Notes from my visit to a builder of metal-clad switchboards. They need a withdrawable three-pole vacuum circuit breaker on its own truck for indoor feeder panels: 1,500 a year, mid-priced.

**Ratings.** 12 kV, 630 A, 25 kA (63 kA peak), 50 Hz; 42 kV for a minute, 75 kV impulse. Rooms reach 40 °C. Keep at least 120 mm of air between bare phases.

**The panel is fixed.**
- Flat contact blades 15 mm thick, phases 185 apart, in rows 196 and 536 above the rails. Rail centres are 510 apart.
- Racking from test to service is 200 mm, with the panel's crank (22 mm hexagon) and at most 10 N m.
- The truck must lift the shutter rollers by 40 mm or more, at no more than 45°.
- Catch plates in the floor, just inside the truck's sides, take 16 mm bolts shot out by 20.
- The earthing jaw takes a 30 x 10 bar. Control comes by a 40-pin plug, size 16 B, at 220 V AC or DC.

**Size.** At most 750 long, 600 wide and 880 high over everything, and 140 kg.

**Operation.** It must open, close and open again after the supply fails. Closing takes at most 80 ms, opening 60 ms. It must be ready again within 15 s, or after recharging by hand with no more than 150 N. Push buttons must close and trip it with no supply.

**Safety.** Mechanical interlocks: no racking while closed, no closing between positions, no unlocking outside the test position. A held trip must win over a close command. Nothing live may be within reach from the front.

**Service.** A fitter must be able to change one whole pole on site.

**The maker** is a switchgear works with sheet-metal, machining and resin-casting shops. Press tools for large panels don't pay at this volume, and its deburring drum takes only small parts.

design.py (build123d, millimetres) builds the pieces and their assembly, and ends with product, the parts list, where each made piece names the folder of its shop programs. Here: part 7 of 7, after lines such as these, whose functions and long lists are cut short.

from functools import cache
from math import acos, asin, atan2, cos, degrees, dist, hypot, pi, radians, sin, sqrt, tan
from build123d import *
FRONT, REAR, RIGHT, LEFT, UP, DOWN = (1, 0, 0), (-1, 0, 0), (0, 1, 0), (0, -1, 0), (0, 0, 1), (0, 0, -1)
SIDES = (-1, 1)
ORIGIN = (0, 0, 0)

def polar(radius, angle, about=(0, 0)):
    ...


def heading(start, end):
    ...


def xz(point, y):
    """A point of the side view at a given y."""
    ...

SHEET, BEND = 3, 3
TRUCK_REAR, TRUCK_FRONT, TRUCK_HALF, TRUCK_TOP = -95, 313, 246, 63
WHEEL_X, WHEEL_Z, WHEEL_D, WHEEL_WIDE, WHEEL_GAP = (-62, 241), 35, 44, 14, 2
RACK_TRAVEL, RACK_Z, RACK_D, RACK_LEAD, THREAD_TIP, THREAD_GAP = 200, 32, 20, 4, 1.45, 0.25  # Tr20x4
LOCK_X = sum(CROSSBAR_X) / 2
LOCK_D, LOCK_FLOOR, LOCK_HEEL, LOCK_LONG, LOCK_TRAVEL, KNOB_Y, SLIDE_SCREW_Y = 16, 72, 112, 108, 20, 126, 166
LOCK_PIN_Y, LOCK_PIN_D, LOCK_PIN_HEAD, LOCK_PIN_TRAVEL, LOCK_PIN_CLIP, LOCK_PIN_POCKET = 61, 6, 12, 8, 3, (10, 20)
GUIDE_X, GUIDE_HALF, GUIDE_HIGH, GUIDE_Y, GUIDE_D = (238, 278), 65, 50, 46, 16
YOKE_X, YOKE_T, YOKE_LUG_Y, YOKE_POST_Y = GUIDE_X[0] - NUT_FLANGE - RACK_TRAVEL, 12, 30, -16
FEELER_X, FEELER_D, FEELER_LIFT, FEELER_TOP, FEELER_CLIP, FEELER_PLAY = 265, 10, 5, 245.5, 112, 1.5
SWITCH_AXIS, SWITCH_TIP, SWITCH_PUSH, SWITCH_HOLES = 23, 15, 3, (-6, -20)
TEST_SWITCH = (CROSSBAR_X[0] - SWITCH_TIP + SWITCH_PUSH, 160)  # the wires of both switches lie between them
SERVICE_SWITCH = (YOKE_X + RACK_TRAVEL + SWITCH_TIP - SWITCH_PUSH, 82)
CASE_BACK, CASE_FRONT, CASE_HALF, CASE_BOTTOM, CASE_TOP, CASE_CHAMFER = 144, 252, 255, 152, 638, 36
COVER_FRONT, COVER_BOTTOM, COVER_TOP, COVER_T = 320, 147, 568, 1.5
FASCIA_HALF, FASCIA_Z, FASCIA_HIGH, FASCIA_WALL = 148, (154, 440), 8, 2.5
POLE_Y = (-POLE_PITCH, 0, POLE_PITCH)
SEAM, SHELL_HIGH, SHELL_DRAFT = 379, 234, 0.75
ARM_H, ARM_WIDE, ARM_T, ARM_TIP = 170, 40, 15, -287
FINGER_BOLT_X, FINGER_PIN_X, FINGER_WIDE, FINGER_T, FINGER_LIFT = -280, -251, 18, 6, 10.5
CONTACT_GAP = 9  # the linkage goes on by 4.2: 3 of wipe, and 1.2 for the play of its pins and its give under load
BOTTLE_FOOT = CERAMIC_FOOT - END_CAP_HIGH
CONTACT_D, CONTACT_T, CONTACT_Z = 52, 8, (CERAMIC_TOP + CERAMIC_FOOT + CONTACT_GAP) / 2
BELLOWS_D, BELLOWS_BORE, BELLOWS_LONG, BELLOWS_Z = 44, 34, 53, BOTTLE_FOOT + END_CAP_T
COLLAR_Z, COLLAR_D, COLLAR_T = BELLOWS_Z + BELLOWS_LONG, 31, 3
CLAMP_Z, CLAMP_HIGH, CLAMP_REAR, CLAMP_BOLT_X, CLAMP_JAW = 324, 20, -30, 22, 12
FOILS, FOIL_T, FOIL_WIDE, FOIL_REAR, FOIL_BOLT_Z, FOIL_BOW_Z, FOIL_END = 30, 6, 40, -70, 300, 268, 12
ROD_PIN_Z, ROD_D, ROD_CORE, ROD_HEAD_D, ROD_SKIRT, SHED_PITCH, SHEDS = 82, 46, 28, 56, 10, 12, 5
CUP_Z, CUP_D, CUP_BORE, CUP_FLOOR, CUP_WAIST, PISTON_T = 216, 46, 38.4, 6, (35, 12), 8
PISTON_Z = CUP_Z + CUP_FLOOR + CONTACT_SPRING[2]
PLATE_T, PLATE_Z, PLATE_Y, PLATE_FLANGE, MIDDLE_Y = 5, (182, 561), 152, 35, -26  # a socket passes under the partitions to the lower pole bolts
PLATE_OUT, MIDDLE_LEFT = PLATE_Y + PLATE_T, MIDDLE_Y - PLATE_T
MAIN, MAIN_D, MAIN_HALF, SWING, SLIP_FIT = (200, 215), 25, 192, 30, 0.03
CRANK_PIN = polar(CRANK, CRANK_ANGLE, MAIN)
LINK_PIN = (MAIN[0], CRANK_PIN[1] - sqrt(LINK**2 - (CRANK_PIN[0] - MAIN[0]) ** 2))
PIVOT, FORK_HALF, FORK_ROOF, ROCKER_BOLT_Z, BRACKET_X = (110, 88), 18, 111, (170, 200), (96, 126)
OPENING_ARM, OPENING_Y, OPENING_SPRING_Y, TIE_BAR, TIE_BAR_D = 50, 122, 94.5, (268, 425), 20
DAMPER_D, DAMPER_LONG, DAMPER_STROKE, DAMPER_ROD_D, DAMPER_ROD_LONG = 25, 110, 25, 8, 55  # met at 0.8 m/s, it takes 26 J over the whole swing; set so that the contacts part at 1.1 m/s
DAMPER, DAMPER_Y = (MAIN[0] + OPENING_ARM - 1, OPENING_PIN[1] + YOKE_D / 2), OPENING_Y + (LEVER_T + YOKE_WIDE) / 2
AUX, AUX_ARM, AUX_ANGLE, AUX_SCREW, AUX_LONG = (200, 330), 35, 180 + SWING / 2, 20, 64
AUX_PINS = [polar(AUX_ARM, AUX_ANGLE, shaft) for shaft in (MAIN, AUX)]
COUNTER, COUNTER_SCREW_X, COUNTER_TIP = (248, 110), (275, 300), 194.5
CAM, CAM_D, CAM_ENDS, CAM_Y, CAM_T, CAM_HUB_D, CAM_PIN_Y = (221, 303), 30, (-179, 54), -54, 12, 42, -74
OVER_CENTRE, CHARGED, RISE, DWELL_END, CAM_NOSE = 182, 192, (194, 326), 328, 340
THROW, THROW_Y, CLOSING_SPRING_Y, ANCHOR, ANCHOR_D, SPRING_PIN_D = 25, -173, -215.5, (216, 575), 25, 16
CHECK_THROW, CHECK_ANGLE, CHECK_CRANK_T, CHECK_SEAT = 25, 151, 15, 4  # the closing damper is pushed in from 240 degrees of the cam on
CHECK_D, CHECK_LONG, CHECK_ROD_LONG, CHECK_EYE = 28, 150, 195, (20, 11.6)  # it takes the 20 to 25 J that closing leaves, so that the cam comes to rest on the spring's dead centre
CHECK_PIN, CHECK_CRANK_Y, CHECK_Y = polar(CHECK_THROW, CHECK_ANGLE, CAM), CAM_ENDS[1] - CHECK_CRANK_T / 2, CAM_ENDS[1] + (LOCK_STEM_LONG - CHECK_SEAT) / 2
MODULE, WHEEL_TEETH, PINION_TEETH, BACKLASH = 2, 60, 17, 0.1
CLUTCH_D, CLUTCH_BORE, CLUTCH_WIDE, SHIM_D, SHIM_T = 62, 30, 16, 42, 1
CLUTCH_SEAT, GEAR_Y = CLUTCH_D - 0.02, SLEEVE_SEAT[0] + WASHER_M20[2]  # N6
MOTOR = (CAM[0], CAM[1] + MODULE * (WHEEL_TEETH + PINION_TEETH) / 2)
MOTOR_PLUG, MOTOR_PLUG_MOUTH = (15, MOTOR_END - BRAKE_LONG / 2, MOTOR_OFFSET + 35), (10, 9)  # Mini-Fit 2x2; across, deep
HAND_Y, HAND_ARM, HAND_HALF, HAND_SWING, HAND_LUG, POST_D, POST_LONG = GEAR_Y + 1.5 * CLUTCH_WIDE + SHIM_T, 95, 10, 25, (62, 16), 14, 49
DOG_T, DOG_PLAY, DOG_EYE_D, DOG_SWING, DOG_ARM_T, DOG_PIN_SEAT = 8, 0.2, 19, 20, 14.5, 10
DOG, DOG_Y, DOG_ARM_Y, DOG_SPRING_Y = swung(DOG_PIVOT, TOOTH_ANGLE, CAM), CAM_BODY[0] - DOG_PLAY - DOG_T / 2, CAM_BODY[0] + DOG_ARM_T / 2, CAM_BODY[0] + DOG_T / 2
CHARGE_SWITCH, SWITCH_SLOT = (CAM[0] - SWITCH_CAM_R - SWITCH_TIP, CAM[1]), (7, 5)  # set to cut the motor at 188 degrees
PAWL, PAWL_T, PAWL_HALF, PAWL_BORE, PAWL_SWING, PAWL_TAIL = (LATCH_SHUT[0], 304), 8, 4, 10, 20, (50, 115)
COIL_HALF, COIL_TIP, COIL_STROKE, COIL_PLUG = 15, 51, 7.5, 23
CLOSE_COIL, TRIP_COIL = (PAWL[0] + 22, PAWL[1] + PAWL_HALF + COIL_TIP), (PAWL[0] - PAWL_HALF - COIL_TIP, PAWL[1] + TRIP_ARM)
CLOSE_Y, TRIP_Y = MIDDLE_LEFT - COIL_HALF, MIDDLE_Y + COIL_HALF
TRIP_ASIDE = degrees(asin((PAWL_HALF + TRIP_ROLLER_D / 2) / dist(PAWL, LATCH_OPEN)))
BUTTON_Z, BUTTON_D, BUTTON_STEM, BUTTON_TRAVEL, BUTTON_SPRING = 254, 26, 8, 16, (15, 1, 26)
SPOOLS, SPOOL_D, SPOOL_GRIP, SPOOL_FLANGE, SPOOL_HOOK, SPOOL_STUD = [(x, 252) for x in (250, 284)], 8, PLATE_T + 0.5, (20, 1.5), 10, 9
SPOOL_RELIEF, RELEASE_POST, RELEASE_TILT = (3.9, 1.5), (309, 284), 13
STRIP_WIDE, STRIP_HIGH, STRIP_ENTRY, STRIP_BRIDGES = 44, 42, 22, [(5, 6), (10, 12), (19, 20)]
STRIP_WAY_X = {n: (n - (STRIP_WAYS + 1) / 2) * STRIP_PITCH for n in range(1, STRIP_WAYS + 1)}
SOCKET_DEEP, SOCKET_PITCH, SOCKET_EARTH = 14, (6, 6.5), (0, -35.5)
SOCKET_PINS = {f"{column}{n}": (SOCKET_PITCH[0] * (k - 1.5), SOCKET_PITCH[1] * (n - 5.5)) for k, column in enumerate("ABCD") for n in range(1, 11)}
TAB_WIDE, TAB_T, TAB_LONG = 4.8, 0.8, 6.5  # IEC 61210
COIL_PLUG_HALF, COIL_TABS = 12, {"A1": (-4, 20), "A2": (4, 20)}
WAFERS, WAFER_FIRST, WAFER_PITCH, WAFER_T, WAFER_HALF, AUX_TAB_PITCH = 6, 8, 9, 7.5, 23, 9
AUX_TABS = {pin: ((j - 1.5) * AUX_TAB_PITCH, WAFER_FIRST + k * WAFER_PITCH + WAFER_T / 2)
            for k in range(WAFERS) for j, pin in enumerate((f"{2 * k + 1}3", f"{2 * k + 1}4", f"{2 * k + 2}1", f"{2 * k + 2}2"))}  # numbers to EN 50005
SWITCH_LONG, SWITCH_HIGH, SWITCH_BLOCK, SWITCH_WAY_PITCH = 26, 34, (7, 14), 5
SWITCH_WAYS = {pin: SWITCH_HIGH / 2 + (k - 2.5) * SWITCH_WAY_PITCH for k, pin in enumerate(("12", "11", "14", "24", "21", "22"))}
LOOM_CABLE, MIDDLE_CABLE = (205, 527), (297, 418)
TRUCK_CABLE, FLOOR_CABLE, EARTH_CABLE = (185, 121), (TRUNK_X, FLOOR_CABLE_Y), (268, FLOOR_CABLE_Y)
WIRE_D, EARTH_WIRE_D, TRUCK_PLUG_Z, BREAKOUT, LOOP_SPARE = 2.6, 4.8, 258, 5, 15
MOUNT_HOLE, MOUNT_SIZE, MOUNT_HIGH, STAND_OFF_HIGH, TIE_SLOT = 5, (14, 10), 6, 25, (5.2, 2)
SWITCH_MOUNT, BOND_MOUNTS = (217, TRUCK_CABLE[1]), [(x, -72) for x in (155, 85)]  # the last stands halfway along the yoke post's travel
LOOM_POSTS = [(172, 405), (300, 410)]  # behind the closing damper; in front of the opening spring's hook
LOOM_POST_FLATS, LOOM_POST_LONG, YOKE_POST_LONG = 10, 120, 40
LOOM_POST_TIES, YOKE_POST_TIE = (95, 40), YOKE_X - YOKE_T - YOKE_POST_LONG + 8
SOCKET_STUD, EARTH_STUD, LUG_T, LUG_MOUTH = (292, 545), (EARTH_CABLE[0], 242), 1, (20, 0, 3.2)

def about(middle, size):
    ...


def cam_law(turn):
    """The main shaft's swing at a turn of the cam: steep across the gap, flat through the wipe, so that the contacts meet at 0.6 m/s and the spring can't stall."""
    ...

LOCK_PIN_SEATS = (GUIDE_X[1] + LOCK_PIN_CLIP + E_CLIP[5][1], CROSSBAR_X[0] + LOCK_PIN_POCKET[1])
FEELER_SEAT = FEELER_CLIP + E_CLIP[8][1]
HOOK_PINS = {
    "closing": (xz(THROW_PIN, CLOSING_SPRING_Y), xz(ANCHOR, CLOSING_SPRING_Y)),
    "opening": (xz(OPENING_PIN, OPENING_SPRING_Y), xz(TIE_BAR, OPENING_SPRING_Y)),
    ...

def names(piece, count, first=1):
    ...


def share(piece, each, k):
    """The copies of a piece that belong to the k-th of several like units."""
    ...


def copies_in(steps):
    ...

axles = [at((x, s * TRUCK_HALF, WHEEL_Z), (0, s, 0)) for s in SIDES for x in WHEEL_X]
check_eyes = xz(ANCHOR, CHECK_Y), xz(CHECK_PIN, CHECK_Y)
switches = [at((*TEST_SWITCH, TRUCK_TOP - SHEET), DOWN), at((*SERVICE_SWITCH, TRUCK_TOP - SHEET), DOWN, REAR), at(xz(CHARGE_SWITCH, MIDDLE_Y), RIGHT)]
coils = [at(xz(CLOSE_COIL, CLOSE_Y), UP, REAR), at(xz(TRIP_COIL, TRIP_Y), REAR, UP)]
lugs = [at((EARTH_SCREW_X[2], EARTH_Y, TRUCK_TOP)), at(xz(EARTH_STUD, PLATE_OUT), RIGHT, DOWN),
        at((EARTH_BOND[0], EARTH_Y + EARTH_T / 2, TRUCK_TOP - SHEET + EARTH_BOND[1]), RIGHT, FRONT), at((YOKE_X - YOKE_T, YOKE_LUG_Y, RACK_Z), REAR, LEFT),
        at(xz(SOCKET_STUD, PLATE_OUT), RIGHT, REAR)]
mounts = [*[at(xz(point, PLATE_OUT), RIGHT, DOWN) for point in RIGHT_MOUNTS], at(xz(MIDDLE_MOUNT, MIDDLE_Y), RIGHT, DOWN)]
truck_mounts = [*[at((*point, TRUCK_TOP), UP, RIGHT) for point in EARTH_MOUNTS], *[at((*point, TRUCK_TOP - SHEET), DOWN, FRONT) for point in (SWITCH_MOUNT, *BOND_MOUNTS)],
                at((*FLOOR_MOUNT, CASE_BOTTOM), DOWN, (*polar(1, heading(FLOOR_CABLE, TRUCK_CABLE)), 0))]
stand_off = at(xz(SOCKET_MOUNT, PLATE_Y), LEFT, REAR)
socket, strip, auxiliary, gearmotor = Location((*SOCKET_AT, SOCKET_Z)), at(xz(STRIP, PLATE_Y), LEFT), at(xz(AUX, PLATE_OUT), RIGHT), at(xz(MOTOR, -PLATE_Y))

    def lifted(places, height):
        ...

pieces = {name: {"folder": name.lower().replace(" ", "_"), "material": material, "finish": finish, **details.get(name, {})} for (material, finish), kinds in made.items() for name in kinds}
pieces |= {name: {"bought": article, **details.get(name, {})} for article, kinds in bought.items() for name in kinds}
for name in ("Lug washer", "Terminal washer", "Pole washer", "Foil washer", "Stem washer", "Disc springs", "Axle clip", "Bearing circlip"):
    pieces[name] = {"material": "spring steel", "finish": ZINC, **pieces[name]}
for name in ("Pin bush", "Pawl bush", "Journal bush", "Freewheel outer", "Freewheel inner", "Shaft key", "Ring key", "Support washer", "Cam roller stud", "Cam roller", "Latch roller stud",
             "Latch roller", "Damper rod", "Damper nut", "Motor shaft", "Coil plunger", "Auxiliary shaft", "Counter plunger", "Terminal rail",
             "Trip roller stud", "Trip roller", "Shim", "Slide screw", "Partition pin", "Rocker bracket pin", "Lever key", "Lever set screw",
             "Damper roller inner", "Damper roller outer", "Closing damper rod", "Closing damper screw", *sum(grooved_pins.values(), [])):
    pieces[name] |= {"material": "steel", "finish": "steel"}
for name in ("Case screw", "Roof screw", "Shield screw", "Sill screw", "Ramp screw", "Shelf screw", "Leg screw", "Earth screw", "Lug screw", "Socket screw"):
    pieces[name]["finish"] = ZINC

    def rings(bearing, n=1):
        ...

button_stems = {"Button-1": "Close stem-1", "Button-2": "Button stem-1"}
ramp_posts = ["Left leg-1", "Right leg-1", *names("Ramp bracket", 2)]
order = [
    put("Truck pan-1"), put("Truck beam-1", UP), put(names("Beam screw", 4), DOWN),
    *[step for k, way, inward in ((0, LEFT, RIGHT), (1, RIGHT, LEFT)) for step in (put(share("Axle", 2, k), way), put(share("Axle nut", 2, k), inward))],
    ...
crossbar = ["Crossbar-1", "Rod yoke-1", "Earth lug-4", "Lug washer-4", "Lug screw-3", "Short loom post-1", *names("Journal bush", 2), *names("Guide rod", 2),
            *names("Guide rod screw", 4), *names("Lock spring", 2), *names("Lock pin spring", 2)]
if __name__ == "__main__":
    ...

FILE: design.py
    # the gear wheel freewheels while the hand lever charges, and the sheave and track rollers turn on their pins; each counts with its shaft
    moving = {
        "lead screw": ["Lead screw-1", "Drive head-1", "Drive head pin-1"],
        "interlock": ["Interlock rod-1", "Interlock collar-1", "Collar pin-1", "Interlock clip-1"],
        "cam shaft": ["Cam shaft-1", "Closing cam-1", "Spring crank-1", "Crank pin-1", "Spring sheave-1", *names("Cam bearing inner", 2), "Charge flag-1", "Charge flag pin-1",
                      "Latch roller stud-1", "Latch roller-1", "Latch roller nut-1", "Cam pin-1", "Spring crank pin-1", "Support washer-1", "Thrust washer-1",
                      "Dog arm-1", "Dog arm pin-1", "Dog pin-1", "Hook pin-6", "Damper crank-1", "Damper crank pin-1", "Closing damper screw-2"],
        "charging sleeve": ["Charging sleeve-1", "Gear wheel-1", "Freewheel outer-1", "Ring key-1", *names("Freewheel inner", 2), *names("Shaft key", 2), "Shim-1"],
        "dog": ["Dog-1", "Hook pin-5"], "closing damper": ["Closing damper-1"], "closing damper rod": ["Closing damper rod-1"],
        "motor": ["Motor shaft-1", "Pinion-1", "Pinion pin-1"],
        "hand lever": ["Hand lever-1", "Freewheel outer-2", "Ring key-2", "Hook pin-1"],
        "main shaft": ["Main shaft-1", "Drive lever-1", "Latch lever-1", "Opening lever-1", "Spring pin-1", "Spring pin clip-1", "Position flag-1", "Position flag pin-1",
                       "Cam roller stud-1", "Cam roller-1", "Cam roller washer-1", "Cam roller nut-1", "Trip roller stud-1", "Trip roller-1", "Trip roller nut-1",
                       "Trip roller washer-1", *rings("Damper roller"), *names("Lever key", 4), *names("Lever set screw", 2),
                       *names("Pole crank", 2), *names("Lever pin", 4), *names("Main bearing inner", 3), *names("Bearing circlip", 2), *names("Pin bush", 9)[2::3]],
        "switch link": ["Switch link-1", *names("Switch pin", 2), *names("Switch clip", 2)],
        "auxiliary switch": ["Auxiliary shaft-1", "Switch crank-1", "Switch crank pin-1"],
        "close pawl": ["Close pawl-1", "Pawl bush-1", "Hook pin-2"], "trip pawl": ["Trip pawl-1", "Pawl bush-2", "Hook pin-3"],
        "release": ["Release bar-1", "Toe pin-1", *names("Release spool", 2), *names("Spool nut", 2)],
        "close button": ["Button-1", "Close stem-1", "Button clip-1"], "trip button": ["Button-2", "Button stem-1", "Button clip-2"],
        "close coil": ["Coil plunger-1"], "trip coil": ["Coil plunger-2"], "damper": ["Damper rod-1"], "counter": ["Counter plunger-1"],
        "test switch": ["Switch plunger-1"], "service switch": ["Switch plunger-2"], "charge switch": ["Switch plunger-3"],
        **{f"lock {n}": [f"Locking bolt-{n}", f"Lock knob-{n}", f"Lock slide-{n}", f"Slide screw-{n}"] for n in (1, 2)},
        **{f"lock pin {n}": [f"Lock pin-{n}", f"Lock pin clip-{n}"] for n in (1, 2)},
        **{f"wheel {n}": [f"Wheel-{n}", f"Wheel hub-{n}"] for n in (1, 2, 3, 4)},
    }
    for k, n in enumerate((1, 2, 3)):
        moving |= {f"link {n}": [*share("Link", 2, k), *[f"Link {part}-{m}" for part in ("pin", "clip") for m in (n, n + 3)]],
                   f"rocker {n}": [f"Rocker-{n}", *share("Pin bush", 3, k)[:2]],
                   f"rod {n}": [f"Insulating rod-{n}", f"Rod clevis-{n}", f"Spring cup-{n}", f"Gland-{n}", f"Contact spring-{n}", f"Fork pin-{n + 3}", f"Fork clip-{n + 3}"],
                   f"contact {n}": [f"Moving stem-{n}", f"Moving contact-{n}", f"Bellows shield-{n}", f"Stem clamp-{n}", f"Clamp screw-{n}", f"Foil bolt-{2 * n - 1}",
                                    f"Foil washer-{2 * n - 1}", f"Stem nut-{n}", f"Piston-{n}"]}
    elsewhere = set(crossbar).union(*moving.values())
    pole_list = list(enumerate(POLE_Y, 1))

    def hinge(name, point, on="truck", **more):
        return {"name": name, "type": "hinge", "on": on, "moves": name, "at": point, "axis": RIGHT, **more}

    def slide(name, point, axis, travel, on="truck", **more):
        return {"name": name, "type": "slide", "on": on, "moves": name, "at": point, "axis": axis, "range": travel, **more}

    def spring(copy, bodies, ends):
        return {"copy": copy, "from": [bodies[0], ends[0]], "to": [bodies[1], ends[1]]}

    def stop(joint, value, *between):
        return {"joint": joint, "at": value, "between": between}

    def follower(joint, toward, *between):
        return {"joint": joint, "between": between, "toward": toward}

    presses = [
        *zip(names("Wheel hub", 4), names("Wheel", 4)), *zip(names("Finger pin", 6), names("Contact arm", 6)),
        *[pair for k in range(3) for pair in zip([f"Window plug-{k + 1}"] * 2, share("Terminal screw", 8, k)[4:])],
        *[(nut, "Apron-1") for nut in names("Apron nut", 2)], *[(nut, "Socket bracket-1") for nut in names("Socket bracket nut", 2)], *[(nut, "Cover-1") for nut in names("Fascia nut", 4)],
        *[(nut, post) for k, post in enumerate(ramp_posts) for nut in share("Ramp nut", 2, k)], *[(nut, "Socket bracket-1") for nut in names("Socket nut", 4)],
        *zip(names("Main bearing outer", 3) + names("Cam bearing outer", 2), names("Bearing housing", 5)), ("Dog pin-1", "Dog arm-1"),
        ("Main bearing inner-1", "Main shaft-1"), ("Cam bearing inner-1", "Cam shaft-1"), ("Toe pin-1", "Release bar-1"),
        ("Freewheel outer-1", "Gear wheel-1"), ("Freewheel outer-2", "Hand lever-1"), ("Spring pin-1", "Opening lever-1"), ("Crank pin-1", "Spring crank-1"),
        *zip(names("Pawl bush", 2), ("Close pawl-1", "Trip pawl-1")),
        *[(bush, "Crossbar-1") for bush in names("Journal bush", 2)],
        *[pair for k, crank in enumerate(("Pole crank-1", "Latch lever-1", "Pole crank-2")) for pair in zip(share("Pin bush", 3, k), [f"Rocker-{k + 1}"] * 2 + [crank])],
        ("Pawl stop-1", "Middle partition-1"), ("Spring post-1", "Middle partition-1"),
        *zip(names("Hook pin", 6), ("Hand lever-1", "Close pawl-1", "Trip pawl-1", "Middle partition-1", "Dog-1", "Dog arm-1"))]
    # grooved pins, spring pins and clinch nuts are drawn at the size of their holes, without the ridges that grip
    pinned = [
        *[(pin, hub, "Main shaft-1") for pin, hub in zip(names("Lever pin", 4), names("Pole crank", 2) + ["Opening lever-1"] * 2)],
        ("Dog arm pin-1", "Dog arm-1", "Cam shaft-1"), ("Damper crank pin-1", "Damper crank-1", "Cam shaft-1"),
        *[(pin, f"{side} partition-1", "Case-1") for pin, side in zip(names("Partition pin", 3), ("Left", "Right", "Middle"))],
        *[(pin, f"Backing plate-{k + 1}", "Case-1", f"Rocker bracket-{k + 1}") for k in range(3) for pin in share("Rocker bracket pin", 2, k)],
        *[(pin, "Damper block-1", "Right partition-1") for pin in names("Damper block pin", 2)],
        ("Position flag pin-1", "Position flag-1", "Main shaft-1"), ("Cam pin-1", "Closing cam-1", "Cam shaft-1"), ("Spring crank pin-1", "Spring crank-1", "Cam shaft-1"),
        ("Charge flag pin-1", "Charge flag-1", "Cam shaft-1"), ("Pinion pin-1", "Pinion-1", "Motor shaft-1"), ("Switch crank pin-1", "Switch crank-1", "Auxiliary shaft-1"),
        ("Drive head pin-1", "Drive head-1", "Lead screw-1"), ("Collar pin-1", "Interlock collar-1", "Interlock rod-1")]
    # each bellows is also brazed to its shield, which moves with the contact; that end stands under "springs"
    brazed = [pair for n, _ in pole_list for top, bottom in [(f"End cap-{2 * n - 1}", f"End cap-{2 * n}")] for pair in (
        (top, f"Envelope-{n}"), (bottom, f"Envelope-{n}"), (f"Fixed stem-{n}", top), (f"Bellows-{n}", bottom),
        (f"Vapour shield-{2 * n}", f"Envelope-{n}"), tuple(share("Vapour shield", 2, n - 1)),
        (f"Contact-{n}", f"Fixed stem-{n}"), (f"Moving contact-{n}", f"Moving stem-{n}"), (f"Bellows shield-{n}", f"Moving stem-{n}"))]
    snapped = {"Right partition-1": ["Loom bushing-1", "Tall tie mount-1", *names("Tie mount", 5)], "Middle partition-1": ["Partition bushing-1", "Tie mount-6"],
               "Truck pan-1": ["Cable bushing-1", *names("Truck tie mount", 7)], "Floor-1": [*names("Cable bushing", 2, 2), "Truck tie mount-8"], "Terminal rail-1": names("End clamp", 2)}

    def racked(travel):
        return {"move": {"lead screw": 360 * travel / RACK_LEAD, **{f"wheel {n}": -degrees(2 * travel / WHEEL_D) for n in (1, 2, 3, 4)}}, "seconds": 1.3}

    def worked(travel, *joints):
        """There and back."""
        return [{"move": dict.fromkeys(joints, value), "seconds": 0.2} for value in (travel, 0)]

    # ------------------------------------------------------------ wiring
    def spot(place, point=ORIGIN):
        return tuple((place * Pos(point)).position)

    def toward(place, way):
        return tuple(Vector(spot(place, way)) - place.position)

    def terminals(copy, by, place, out, pins):
        """Single wire ends on a unit; out and pins are in its own coordinates."""
        middle = sum(map(Vector, pins.values()), Vector()) / len(pins)
        return {"on": copy, "by": by, "at": spot(place, middle), "out": toward(place, out), "pins": {str(pin): spot(place, point) for pin, point in pins.items()}}

    def socket_end(pins):
        return {**terminals("Control socket-1", "ferrule", socket, DOWN, {pin: (*point, -SOCKET_DEEP) for pin, point in pins.items()}), "after": "Shield screw-1"}

    def strip_end(side, *ways):
        return terminals("Terminal strip-1", "ferrule", strip, (0, side, 0), {n: (STRIP_WAY_X[n], side * STRIP_WIDE / 2, STRIP_ENTRY) for n in ways})

    def auxiliary_end(k):
        """The tabs of two wafers."""
        return terminals("Auxiliary switch-1", "spade 4.8", auxiliary, FRONT, {pin: (WAFER_HALF + TAB_LONG, *AUX_TABS[pin]) for pin in list(AUX_TABS)[8 * k:8 * k + 8]})

    def switch_end(n, side, *pins):
        deep, wide = SWITCH_BLOCK
        return terminals(f"Limit switch-{n}", "ferrule", switches[n - 1], (0, side, 0), {pin: (-SWITCH_LONG - deep / 2, side * wide / 2, SWITCH_WAYS[pin]) for pin in pins})

    def coil_end(n):
        return terminals(f"Coil-{n}", "spade 4.8", coils[n - 1], UP, {pin: (*point, COIL_PLUG_HALF + TAB_LONG) for pin, point in COIL_TABS.items()})

    def lug_end(n, copy):
        lug = lugs[n - 1]
        return {"on": copy, "drawn": f"Earth lug-{n}", "by": "ring M6", "at": spot(lug, LUG_MOUTH), "out": toward(lug, FRONT), "row": toward(lug, UP)}

    def truck_plug(out, mate):
        return {"by": "Mini-Fit 2x4", "at": (*FLOOR_CABLE, TRUCK_PLUG_Z), "out": out, "row": FRONT, "mates": mate, "body": "truck"}

    def tie(copy, point, along):
        return {"tie": copy, "at": point, "along": along}

    def bundle(count):
        return 1.2 * WIRE_D * sqrt(count)

    def mount_tie(piece, n, bundle_d):
        places, high = {"Tie mount": (mounts, MOUNT_HIGH), "Truck tie mount": (truck_mounts, MOUNT_HIGH), "Tall tie mount": ([stand_off], STAND_OFF_HIGH)}[piece]
        return tie(f"{piece}-{n}", spot(places[n - 1], (0, 0, high + bundle_d / 2)), toward(places[n - 1], FRONT))

    def post_ties(n, bundle_d):
        top = polar((LOOM_POST_FLATS + bundle_d) / 2, 90, LOOM_POSTS[n - 1])
        return {f"p{k}": tie(f"Long loom post-{n}", xz(top, y), LEFT) for k, y in enumerate(LOOM_POST_TIES, 1)}

    def tied(*via):
        return {"via": via, "cover": "ties"}

    def braided(*via):
        return {"via": via, "cover": "braid"}

    def wires(amps, *rows):
        return [[*row.split(), "1 mm2 blue" if row.split()[0].endswith("_N") else "1 mm2 black", amps] for row in rows]

    # Main circuit: 12 kV, 630 A from the panel's blades, through metal that touches; it has no cables.
    # Control supply: 220 V AC or DC, from a breaker of 6 A or less in the panel, through the socket X0 to the board (J1 to J3), which hands it on to the panel's
    # close and trip contacts and fuses motor and close coil at 2 A. X1 is the terminal strip, X2 the plug pair at which mechanism and truck part.
    #   motor M1, 0.6 A: J1, charge switch S3
    #   close coil Y1, 1 A: J3 (anti-pump relay), auxiliary switch S4 41-42, S3, test switch S1 or service switch S2
    #   trip coil Y2, 1 A: S4 13-14, J2; S4 21-22 watches it while the breaker is open
    #   signals, 1 A: S1, S2, S3 and eight free contacts of S4, to the socket
    # Control wires are H05V-K, 300/500 V, with the terminal's name on a sleeve at each end, and one to a clamp.
    # Earth wires join socket, motor, partition, earth bar and crossbar, each lug under a screw and spring washer of its own; painted sheet is bolted on masked faces.
    MOTOR_AMPS, COIL_AMPS, SIGNAL_AMPS, RELAY_AMPS = 0.6, 1, 1, 0.01
    free_contacts = [f"AUX_{n}{end} X0{column}.{2 * k + j} S4{'abc'[(n - 1) // 4]}.{n}{end}"
                     for column, first, ends in (("C", 5, "34"), ("D", 6, "12")) for k, n in enumerate(range(first, 2 * WAFERS + 1, 2)) for j, end in enumerate(ends, 1)]

    control_loom = {
        "name": "Control", "after": "Lug screw-4",
        "ends": {**{f"X0{column}": socket_end({n: SOCKET_PINS[f"{column}{n}"] for n in range(1, count + 1)}) for column, count in zip("ABCD", (4, 9, 8, 8))},
                 "X0PE": socket_end({1: SOCKET_EARTH}), "PE1": lug_end(5, "Right partition-1"),
                 "X1a": strip_end(1, *range(1, 9)), "X1b": strip_end(1, 10, 11, 12), "X1c": strip_end(1, *range(19, 24)),
                 **{ref: {"board": "Control board-1", "ref": ref} for ref in ("J1", "J2", "J3")},
                 **{f"S4{part}": auxiliary_end(k) for k, part in enumerate("abc")}, "X2": truck_plug(UP, "Truck.X2")},
        "holds": {"t0": mount_tie("Tall tie mount", 1, bundle(37)), **{f"t{n}": mount_tie("Tie mount", n, bundle(count)) for n, count in enumerate((32, 32, 8), 1)},
                  "inside": {"at": xz(LOOM_CABLE, PLATE_Y - BREAKOUT), "along": RIGHT}, "outside": {"at": xz(LOOM_CABLE, PLATE_OUT + BREAKOUT), "along": RIGHT}},
        "runs": [["X0A", 65, "t0"], ["X0B", 62, "t0"], ["X0C", 68, "t0"], ["X0D", 75, "t0"], ["X0PE", 95, "t0"], ["X1c", 48, "t0"],
                 tied("t0", 56, "inside", PLATE_T + 2 * BREAKOUT, "outside", 140, "t1", 65, "t2", 65, "t3"), ["t3", 45, "X2"], ["X1a", 38, "inside"], ["X1b", 42, "inside"],
                 ["outside", 75, "PE1"], tied("outside", 100, "J1"), tied("outside", 105, "J2"), tied("outside", 120, "J3"),
                 tied("t2", 95, "S4a"), tied("t2", 100, "S4b"), tied("t2", 105, "S4c")],
        "wires": [
            *wires(MOTOR_AMPS + 2 * COIL_AMPS, "MOTOR_L X0B.1 J1.2"), *wires(2 * COIL_AMPS, "MOTOR_L J1.1 X0B.2"),
            *wires(MOTOR_AMPS, "MOTOR J1.3 X1a.1", "MOTOR_RUN X1a.2 X1c.22", "MOTOR_N X1c.23 J1.4", "MOTOR_N J1.5 X0B.3"),
            *wires(COIL_AMPS, "TRIP_L X0B.5 S4a.13", "TRIP S4a.14 J2.2", "TRIP J2.3 X1a.7", "TRIP_N X1a.8 J2.4", "TRIP_N J2.5 X0B.6"),
            *wires(COIL_AMPS, "CLOSE_L X0B.8 X1b.12", "CLOSE_L X1b.10 J3.2", "CLOSE J3.3 S4a.41", "CLOSE_OPEN S4a.42 X1a.4", "CLOSE_CHARGED X1a.5 X2.1", "CLOSE_CHARGED X1a.6 X2.5",
                   "CLOSE_COIL X2.2 X1c.19", "CLOSE_COIL X2.6 X1c.20", "CLOSE_N X1c.21 J3.4", "CLOSE_N J3.5 X0B.9"),
            *wires(RELAY_AMPS, "WATCH_L X0B.7 S4a.21", "WATCH S4a.22 J2.1", "CLOSE_L X1b.11 S4a.33", "HOLD S4a.34 J3.1"),
            *wires(SIGNAL_AMPS, "CHARGED X1a.3 X0B.4", "TEST_21 X0A.1 X2.3", "TEST_24 X2.4 X0A.2", "SERVICE_21 X0A.3 X2.7", "SERVICE_24 X2.8 X0A.4", *free_contacts),
            ["PE", "X0PE.1", "PE1.1", "4 mm2 green-yellow"]]}
    mechanism_loom = {
        "name": "Trip and charge switch", "after": "Lug screw-4",
        "ends": {"X1": strip_end(-1, 1, 2, 3, 4, 5, 7, 8), "S3": switch_end(3, -1, "11", "12", "14", "21", "24"), "Y2": coil_end(2)},
        "holds": {**post_ties(1, bundle(7)), "t6": mount_tie("Tie mount", 6, bundle(5))},
        "runs": [tied("X1", 70, "p1", 55, "p2", 90, "t6", 55, "S3"), ["p2", 68, "Y2"]],
        "wires": [*wires(MOTOR_AMPS, "MOTOR X1.1 S3.11", "MOTOR_RUN S3.12 X1.2"), *wires(SIGNAL_AMPS, "CHARGED S3.14 X1.3"),
                  *wires(COIL_AMPS, "CLOSE_OPEN X1.4 S3.21", "CLOSE_CHARGED S3.24 X1.5", "TRIP X1.7 Y2.A1", "TRIP_N Y2.A2 X1.8")]}
    motor_loom = {
        "name": "Motor and close", "after": "Lug screw-4",
        "ends": {"X1": strip_end(-1, *range(20, 25)), "Y1": coil_end(1),
                 "M1": {"on": "Gearmotor-1", "by": "Mini-Fit 2x2", "at": spot(gearmotor, MOTOR_PLUG), "out": FRONT, "row": RIGHT}},
        "holds": post_ties(2, bundle(5)),
        "runs": [tied("X1", 62, "p1", 55, "p2"), tied("p2", 100, "M1"), braided("p2", 130, xz(MIDDLE_CABLE, MIDDLE_Y), "Y1")],
        "wires": [*wires(MOTOR_AMPS, "MOTOR_RUN X1.22 M1.1", "MOTOR_N M1.2 X1.23"), ["PE", "X1.24", "M1.4", "1 mm2 green-yellow"],
                  *wires(COIL_AMPS, "CLOSE_COIL X1.20 Y1.A1", "CLOSE_N Y1.A2 X1.21")]}
    truck_loom = {
        "name": "Truck", "after": "Lug screw-1",
        "ends": {"X2": truck_plug(DOWN, "Control.X2"), **{f"S{n}": switch_end(n, 1, "11", "14", "21", "24") for n in (1, 2)}},
        "holds": {hold: mount_tie(piece, n, bundle(9)) for hold, piece, n in (("t4", "Tie mount", 4), ("floor", "Truck tie mount", 8), ("pan", "Truck tie mount", 5))},
        "runs": [["X2", 47, "t4"], braided("t4", 130, (*FLOOR_CABLE, CASE_BOTTOM), "floor", 148, (*TRUCK_CABLE, TRUCK_TOP), "pan"), ["pan", 45, "S1"], ["pan", 78, "S2"]],
        "wires": [*wires(COIL_AMPS, "CLOSE_CHARGED X2.1 S1.11", "CLOSE_COIL S1.14 X2.2", "CLOSE_CHARGED X2.5 S2.11", "CLOSE_COIL S2.14 X2.6"),
                  *wires(SIGNAL_AMPS, "TEST_21 X2.3 S1.21", "TEST_24 S1.24 X2.4", "SERVICE_21 X2.7 S2.21", "SERVICE_24 S2.24 X2.8")]}
    frame_earth = {
        "name": "Frame earth", "after": "Lug screw-1",
        "ends": {"PE2": lug_end(2, "Right partition-1"), "PE3": lug_end(1, "Earth screw-3")},
        "holds": {**{f"e{n}": mount_tie("Truck tie mount", n, EARTH_WIRE_D) for n in (1, 2, 3, 4)}, "t5": mount_tie("Tie mount", 5, EARTH_WIRE_D)},
        "runs": [["PE3", 70, "e1", 50, "e2", 50, "e3", 120, "e4", 146, (*EARTH_CABLE, CASE_BOTTOM), "t5", 31, "PE2"]],
        "wires": [["PE", "PE2.1", "PE3.1", "6 mm2 green-yellow"]]}
    # a level U behind the yoke rolls over the racking travel, with length to spare in each leg
    loop_r, loop_z = (YOKE_POST_Y - BOND_MOUNTS[1][1]) / 2, RACK_Z + (LOOM_POST_FLATS + EARTH_WIRE_D) / 2
    loop_centre = (YOKE_POST_TIE - LOOP_SPARE, YOKE_POST_Y - loop_r)
    crossbar_earth = {
        "name": "Crossbar earth", "after": "Lug screw-3",
        "ends": {"PE4": lug_end(3, "Earth bar-1"), "PE5": lug_end(4, "Rod yoke-1")},
        "holds": {"c1": mount_tie("Truck tie mount", 6, EARTH_WIRE_D), "c2": mount_tie("Truck tie mount", 7, EARTH_WIRE_D),
                  "yoke": tie("Short loom post-1", (YOKE_POST_TIE, YOKE_POST_Y, loop_z), FRONT)},
        "runs": [["PE4", 85, "c1", 70, "c2", 220, *[(*polar(loop_r, angle, loop_centre), loop_z) for angle in (270, 180)], "yoke", 47, "PE5"]],
        "wires": [["PE", "PE4.1", "PE5.1", "6 mm2 flex green-yellow"]]}
    harnesses = [control_loom, mechanism_loom, motor_loom, truck_loom, frame_earth, crossbar_earth]

    product = {
        "name": "Withdrawable vacuum circuit breaker, 12 kV, 630 A, 25 kA",
        "yearly": 1500,
        "pieces": pieces,
        # the crossbar is locked in the panel and stands still; the truck runs away from it
        "bodies": {"crossbar": crossbar, "truck": [copy for copy in copies_in(order) if copy not in elsewhere], **moving},
        "joins": [
            *[[*pair, "press"] for pair in presses], *[[pin, part, "press"] for pin, *parts in pinned for part in parts], *[[*pair, "braze"] for pair in brazed],
            *[[f"Pole shell-{half + 1}", insert, "overmould"] for half in range(6) for insert in share("Insert M6", 5, half) + share("Insert M10", 2, half)],
            *[[f"Insulating rod-{n}", f"{fitting}-{n}", "overmould"] for n, _ in pole_list for fitting in ("Spring cup", "Rod clevis")],
            *[[f"Stem clamp-{n}", f"Moving stem-{n}", "clamp"] for n, _ in pole_list],
            *[[*pair, "overmould"] for pair in button_stems.items()], *[[pane, "Fascia-1", "glue"] for pane in names("Pane", 3)], ["Terminal strip-1", "Terminal rail-1", "snap"],
            *[[copy, wall, "snap"] for wall, copies in snapped.items() for copy in copies],
            *[[f"Potting-{n}", f"Pole shell-{2 * n}", "glue"] for n, _ in pole_list],
            *[[*pair, "glue"] for pair in zip(names("Ring key", 2), names("Freewheel outer", 2))],  # retaining compound keeps the keys in their open keyways
            *[[f"Getter-{n}", f"End cap-{2 * n - 1}", "weld"] for n, _ in pole_list],
            *[[f"Axle clip-{n}", f"Axle-{n}", "clamp"] for n in (1, 2, 3, 4)], *[[clip, "Main shaft-1", "snap"] for clip in names("Bearing circlip", 2)]],
        "joints": [
            # the interlock rod bars racking while the breaker is closed, and closing between the two positions; the lock pins bar the locks outside the test position,
            # and the lock slides bar the lead screw until both bolts are home; the ranges are listed free
            slide("truck", (GUIDE_X[1], 0, RACK_Z), REAR, [0, RACK_TRAVEL], "crossbar"),
            hinge("lead screw", (LOCK_X, 0, RACK_Z), "crossbar", axis=FRONT, range=[0, 360 * RACK_TRAVEL / RACK_LEAD]),
            *[slide(f"lock {n}", (LOCK_X, s * KNOB_Y, RACK_Z), (0, -s, 0), [0, LOCK_TRAVEL], "crossbar") for n, s in enumerate(SIDES, 1)],
            *[slide(f"lock pin {n}", (LOCK_X, s * LOCK_PIN_Y, RACK_Z), REAR, [0, LOCK_PIN_TRAVEL], "crossbar") for n, s in enumerate(SIDES, 1)],
            *[hinge(f"wheel {n}", tuple(axle.position)) for n, axle in enumerate(lifted(axles, WHEEL_GAP + WHEEL_WIDE / 2), 1)],
            slide("interlock", (FEELER_X, -GUIDE_Y, CASE_BOTTOM), UP, [0, FEELER_LIFT]),
            # turns one way without end; one cycle is listed
            hinge("cam shaft", xz(CAM, CAM_Y), range=[0, 360], after={"close button": BUTTON_TRAVEL}),
            hinge("charging sleeve", xz(CAM, GEAR_Y + CLUTCH_WIDE), after={"cam shaft": CHARGED}),
            hinge("dog", xz(DOG, DOG_Y), "cam shaft", range=[-DOG_SWING, 0]),
            hinge("closing damper", check_eyes[0]),
            slide("closing damper rod", xz(polar(CHECK_LONG, heading(ANCHOR, CHECK_PIN), ANCHOR), CHECK_Y), xz(polar(1, heading(ANCHOR, CHECK_PIN)), 0),
                  [length - dist(ANCHOR, CHECK_PIN) for length in about(dist(ANCHOR, CAM), 2 * CHECK_THROW + 1)], "closing damper"),
            hinge("motor", xz(MOTOR, GEAR_Y)),
            hinge("hand lever", xz(CAM, HAND_Y), range=[0, HAND_SWING]),
            hinge("main shaft", xz(MAIN, 0), range=[0, SWING]),
            hinge("switch link", xz(AUX_PINS[0], OPENING_Y), "main shaft"),
            hinge("auxiliary switch", xz(AUX, OPENING_Y)),
            *[joint for n, y in pole_list for joint in (
                hinge(f"link {n}", xz(CRANK_PIN, y), "main shaft"), hinge(f"rocker {n}", xz(PIVOT, y)),
                hinge(f"rod {n}", (0, y, ROD_PIN_Z), f"rocker {n}"), slide(f"contact {n}", (0, y, BOTTLE_FOOT), UP, [0, CONTACT_GAP]))],
            slide("release", xz(SPOOLS[0], MIDDLE_Y - PLATE_T / 2), REAR, {"slide": [0, BUTTON_TRAVEL], "turn": [0, RELEASE_TILT]}, type="turn-slide", about=RIGHT),
            hinge("close pawl", xz(PAWL, CLOSE_Y), range=[0, PAWL_SWING]),
            hinge("trip pawl", xz(PAWL, TRIP_Y), range=[-TRIP_ASIDE, PAWL_SWING - TRIP_ASIDE]),
            *[joint for name, y, coil, way in (("close", CLOSE_Y, CLOSE_COIL, DOWN), ("trip", TRIP_Y, TRIP_COIL, FRONT)) for joint in (
                slide(f"{name} button", (COVER_FRONT, y, BUTTON_Z), REAR, [0, BUTTON_TRAVEL]), slide(f"{name} coil", xz(coil, y), way, [0, COIL_STROKE]))],
            slide("damper", xz(DAMPER, DAMPER_Y), DOWN, [0, DAMPER_STROKE]),
            slide("counter", (*COUNTER, COUNTER_TIP), DOWN, [0, 6]),
            slide("test switch", (*TEST_SWITCH, TRUCK_TOP - SHEET - SWITCH_AXIS), REAR, [-SWITCH_PUSH, 1]),
            slide("service switch", (*SERVICE_SWITCH, TRUCK_TOP - SHEET - SWITCH_AXIS), FRONT, [0, SWITCH_PUSH + 1]),
            slide("charge switch", xz(CHARGE_SWITCH, MIDDLE_Y + SWITCH_AXIS), REAR, [0, SWITCH_PUSH + 1])],
        "stops": [
            stop("truck", 0, "Racking nut-1", "Lead screw-1"), stop("truck", RACK_TRAVEL, "Racking nut-1", "Rod yoke-1"),
            *[stop(f"lock {n}", end, f"Lock knob-{n}", "Crossbar-1") for n in (1, 2) for end in (0, LOCK_TRAVEL)],
            *[stop(f"lock pin {n}", LOCK_PIN_TRAVEL, f"Lock pin-{n}", "Crossbar-1") for n in (1, 2)],
            stop("hand lever", 0, "Hand lever-1", "Post-1"), stop("hand lever", HAND_SWING, "Hand lever-1", "Post-2"),
            stop("main shaft", 0, "Damper roller outer-1", "Damper-1"), stop("close pawl", 0, "Close pawl-1", "Pawl stop-1"),
            *[end for n, name in ((1, "close"), (2, "trip")) for end in (
                stop(f"{name} button", 0, f"Button clip-{n}", "Fascia-1"), stop(f"{name} button", BUTTON_TRAVEL, f"Button-{n}", "Fascia-1"))],
            *[stop(f"contact {n}", CONTACT_GAP, f"Moving contact-{n}", f"Contact-{n}") for n, _ in pole_list]],
        "loops": [
            *[{"between": [f"link {n}", f"rocker {n}"], "at": xz(LINK_PIN, y), "axis": RIGHT} for n, y in pole_list],
            # the piston guides the rod's upper end; the rocker's arc leans the rod by 0.05 degrees
            *[{"between": [f"rod {n}", f"contact {n}"], "at": (0, y, PISTON_Z + PISTON_T / 2), "axis": RIGHT, "type": "slot", "along": UP} for n, y in pole_list],
            {"between": ["closing damper rod", "cam shaft"], "at": check_eyes[1], "axis": RIGHT},
            {"between": ["switch link", "auxiliary switch"], "at": xz(AUX_PINS[1], OPENING_Y), "axis": RIGHT}],
        "couples": [
            {"follows": "truck", "drive": "lead screw", "ratio": RACK_LEAD / 360, "between": ["Racking nut-1", "Lead screw-1"]},
            {"follows": "motor", "drive": "charging sleeve", "ratio": -WHEEL_TEETH / PINION_TEETH, "between": ["Pinion-1", "Gear wheel-1"]}],
        "followers": [
            follower("release.slide", -1, "Release bar-1", "Close stem-1"),
            follower("close pawl", -1, "Close pawl-1", "Toe pin-1", "Coil plunger-1"),
            # the cam pushes the main shaft shut and sets it down on the trip pawl, 0.7 degrees back; its springs open it; listed as pushed
            {"joint": "main shaft", "between": ["Cam roller-1", "Closing cam-1"], "pushed": True},
            follower("release.turn", -1, "Release bar-1", "Drive lever-1"), follower("trip pawl", -1, "Trip pawl-1", "Trip roller-1", "Button stem-1", "Coil plunger-2"),
            *[follower(f"lock pin {n}", 1, f"Lock pin-{n}", "Guide block-1") for n in (1, 2)],
            *[follower(f"contact {n}", 1, f"Piston-{n}", f"Gland-{n}") for n, _ in pole_list],
            follower("dog", 1, "Dog-1", "Charging sleeve-1", "Kick plate-1"),
            follower("damper", 1, "Damper rod-1", "Damper roller outer-1"), follower("counter", -1, "Counter plunger-1", "Opening lever-1"),
            follower("interlock", -1, "Interlock rod-1", "Guide rod-1"), follower("test switch", -1, "Switch plunger-1", "Crossbar-1"),
            follower("service switch", -1, "Switch plunger-2", "Rod yoke-1"), follower("charge switch", -1, "Switch plunger-3", "Charge flag-1")],
        "springs": [
            # the hooked springs run from pin centre to pin centre
            spring("Closing spring-1", ("cam shaft", "truck"), HOOK_PINS["closing"]), spring("Opening spring-1", ("main shaft", "truck"), HOOK_PINS["opening"]),
            spring("Hand spring-1", ("hand lever", "truck"), HOOK_PINS["hand"]), spring("Close pawl spring-1", ("close pawl", "truck"), HOOK_PINS["close"]),
            spring("Trip pawl spring-1", ("trip pawl", "truck"), HOOK_PINS["trip"]), spring("Release spring-1", ("release", "truck"), HOOK_PINS["release"]),
            spring("Dog spring-1", ("dog", "cam shaft"), HOOK_PINS["dog"]),
            *[spring(f"Lock pin spring-{n}", (f"lock pin {n}", "crossbar"), [(x, s * LOCK_PIN_Y, RACK_Z) for x in LOCK_PIN_SEATS]) for n, s in enumerate(SIDES, 1)],
            spring("Interlock spring-1", ("interlock", "truck"), [(FEELER_X, -GUIDE_Y, z) for z in (FEELER_SEAT, CASE_BOTTOM)]),
            *[spring(f"Lock spring-{n}", ("crossbar", f"lock {n}"), [(LOCK_X, s * y, RACK_Z) for y in (LOCK_FLOOR, LOCK_HEEL)]) for n, s in enumerate(SIDES, 1)],
            *[spring(f"Button spring-{n}", ("truck", f"{name} button"), [(COVER_FRONT + FASCIA_WALL + x, y, BUTTON_Z) for x in (0, BUTTON_SPRING[2])])
              for n, name, y in ((1, "close", CLOSE_Y), (2, "trip", TRIP_Y))],
            *[spring(f"Contact spring-{n}", (f"rod {n}", f"contact {n}"), [(0, y, z) for z in (CUP_Z + CUP_FLOOR, PISTON_Z)]) for n, y in pole_list],
            # bellows and foil packs only follow the contacts, and press nothing
            *[spring(f"Bellows-{n}", ("truck", f"contact {n}"), [(0, y, z) for z in (BELLOWS_Z, COLLAR_Z)]) for n, y in pole_list],
            *[spring(f"Foil pack-{n}", ("truck", f"contact {n}"), [(FOIL_REAR, y, FOIL_BOLT_Z), (CLAMP_REAR, y, CLAMP_Z)]) for n, y in pole_list]],
        "drives": [
            # 17 N m and 28 rpm through 60:17, less 5% in the teeth; charging asks 42 N m, and the brake holds that through the wheel's one-way bearing
            {"joint": "charging sleeve", "by": ["Gearmotor-1", "Motor shaft-1"], "rated": 57, "peak": 100, "speed": 47, "brake": True},
            *[{"joint": f"{name} coil", "by": [f"Coil-{n}", f"Coil plunger-{n}"], "rated": 100, "peak": 140, "speed": 500, "brake": False} for n, name in ((1, "close"), (2, "trip"))]],
        # a breaker carries no work; these are the places where it takes and breaks the current
        "tools": [{"on": "Finger-5", "at": (FINGER_BOLT_X - 43, 0, SEAM + ARM_H + ARM_T / 2), "payload_kg": 0},
                  {"on": "Moving contact-2", "at": (0, 0, CONTACT_Z - CONTACT_GAP), "payload_kg": 0}],
        "harnesses": harnesses,
        "order": order,
        "show": [
            *worked(LOCK_TRAVEL, "lock 1", "lock 2"), *worked(BUTTON_TRAVEL, "trip button"), racked(RACK_TRAVEL),
            {"move": dict.fromkeys(("hand lever", "charging sleeve", "cam shaft"), HAND_SWING), "seconds": 0.25}, {"move": {"hand lever": 0}, "seconds": 0.15},
            {"move": dict.fromkeys(("charging sleeve", "cam shaft"), OVER_CENTRE), "seconds": 0.7}, {"move": {"cam shaft": CHARGED}, "seconds": 0.1},
            {"move": {"charging sleeve": CHARGED + 10}, "seconds": 0.15}, {"move": {"close coil": COIL_STROKE}, "seconds": 0.15},
            *[{"move": {"cam shaft": turn - 3, "main shaft": cam_law(turn)}, "seconds": 0.05, "steady": True} for turn in range(RISE[0], DWELL_END, 11)],
            {"move": {"cam shaft": 360}, "seconds": 0.15}, {"move": {"close coil": 0}, "seconds": 0.3},
            {"move": {"trip coil": COIL_STROKE}, "seconds": 0.15}, {"move": {"main shaft": 0}, "seconds": 0.3}, {"move": {"trip coil": 0}, "seconds": 0.15},
            racked(0), *worked(BUTTON_TRAVEL, "close button")],
        "fills": [{"in": f"Envelope-{n}", "of": "vacuum", "litres": 0.7} for n, _ in pole_list],
        "spec": {"size": [686, 508, 813], "grams": 125000, "volts": 12000, "amps": 630, "hz": 50, "ka": 25, "bil_kv": 75, "watts_lost": 54,
                 "mates": [["Terminal rail-1", "DIN rail"], ["Terminal strip-1", "DIN foot"], ["Earth lug-1", "lug M6"]],
                 "swap": {"pull": FRONT, "grip": "Grip-1", "release": "lock 1", "live": False, "tools": True},
                 # a hand's full force on the racking crank and on the charging bar
                 "loads": [{"joint": "lead screw", "newton_metres": 25}, {"joint": "hand lever", "newton_metres": 100}],
                 "work": [{"drive": "lead screw", "by": "hand", "out": "truck", "travel": RACK_TRAVEL, "newtons": 1200}]},
    }
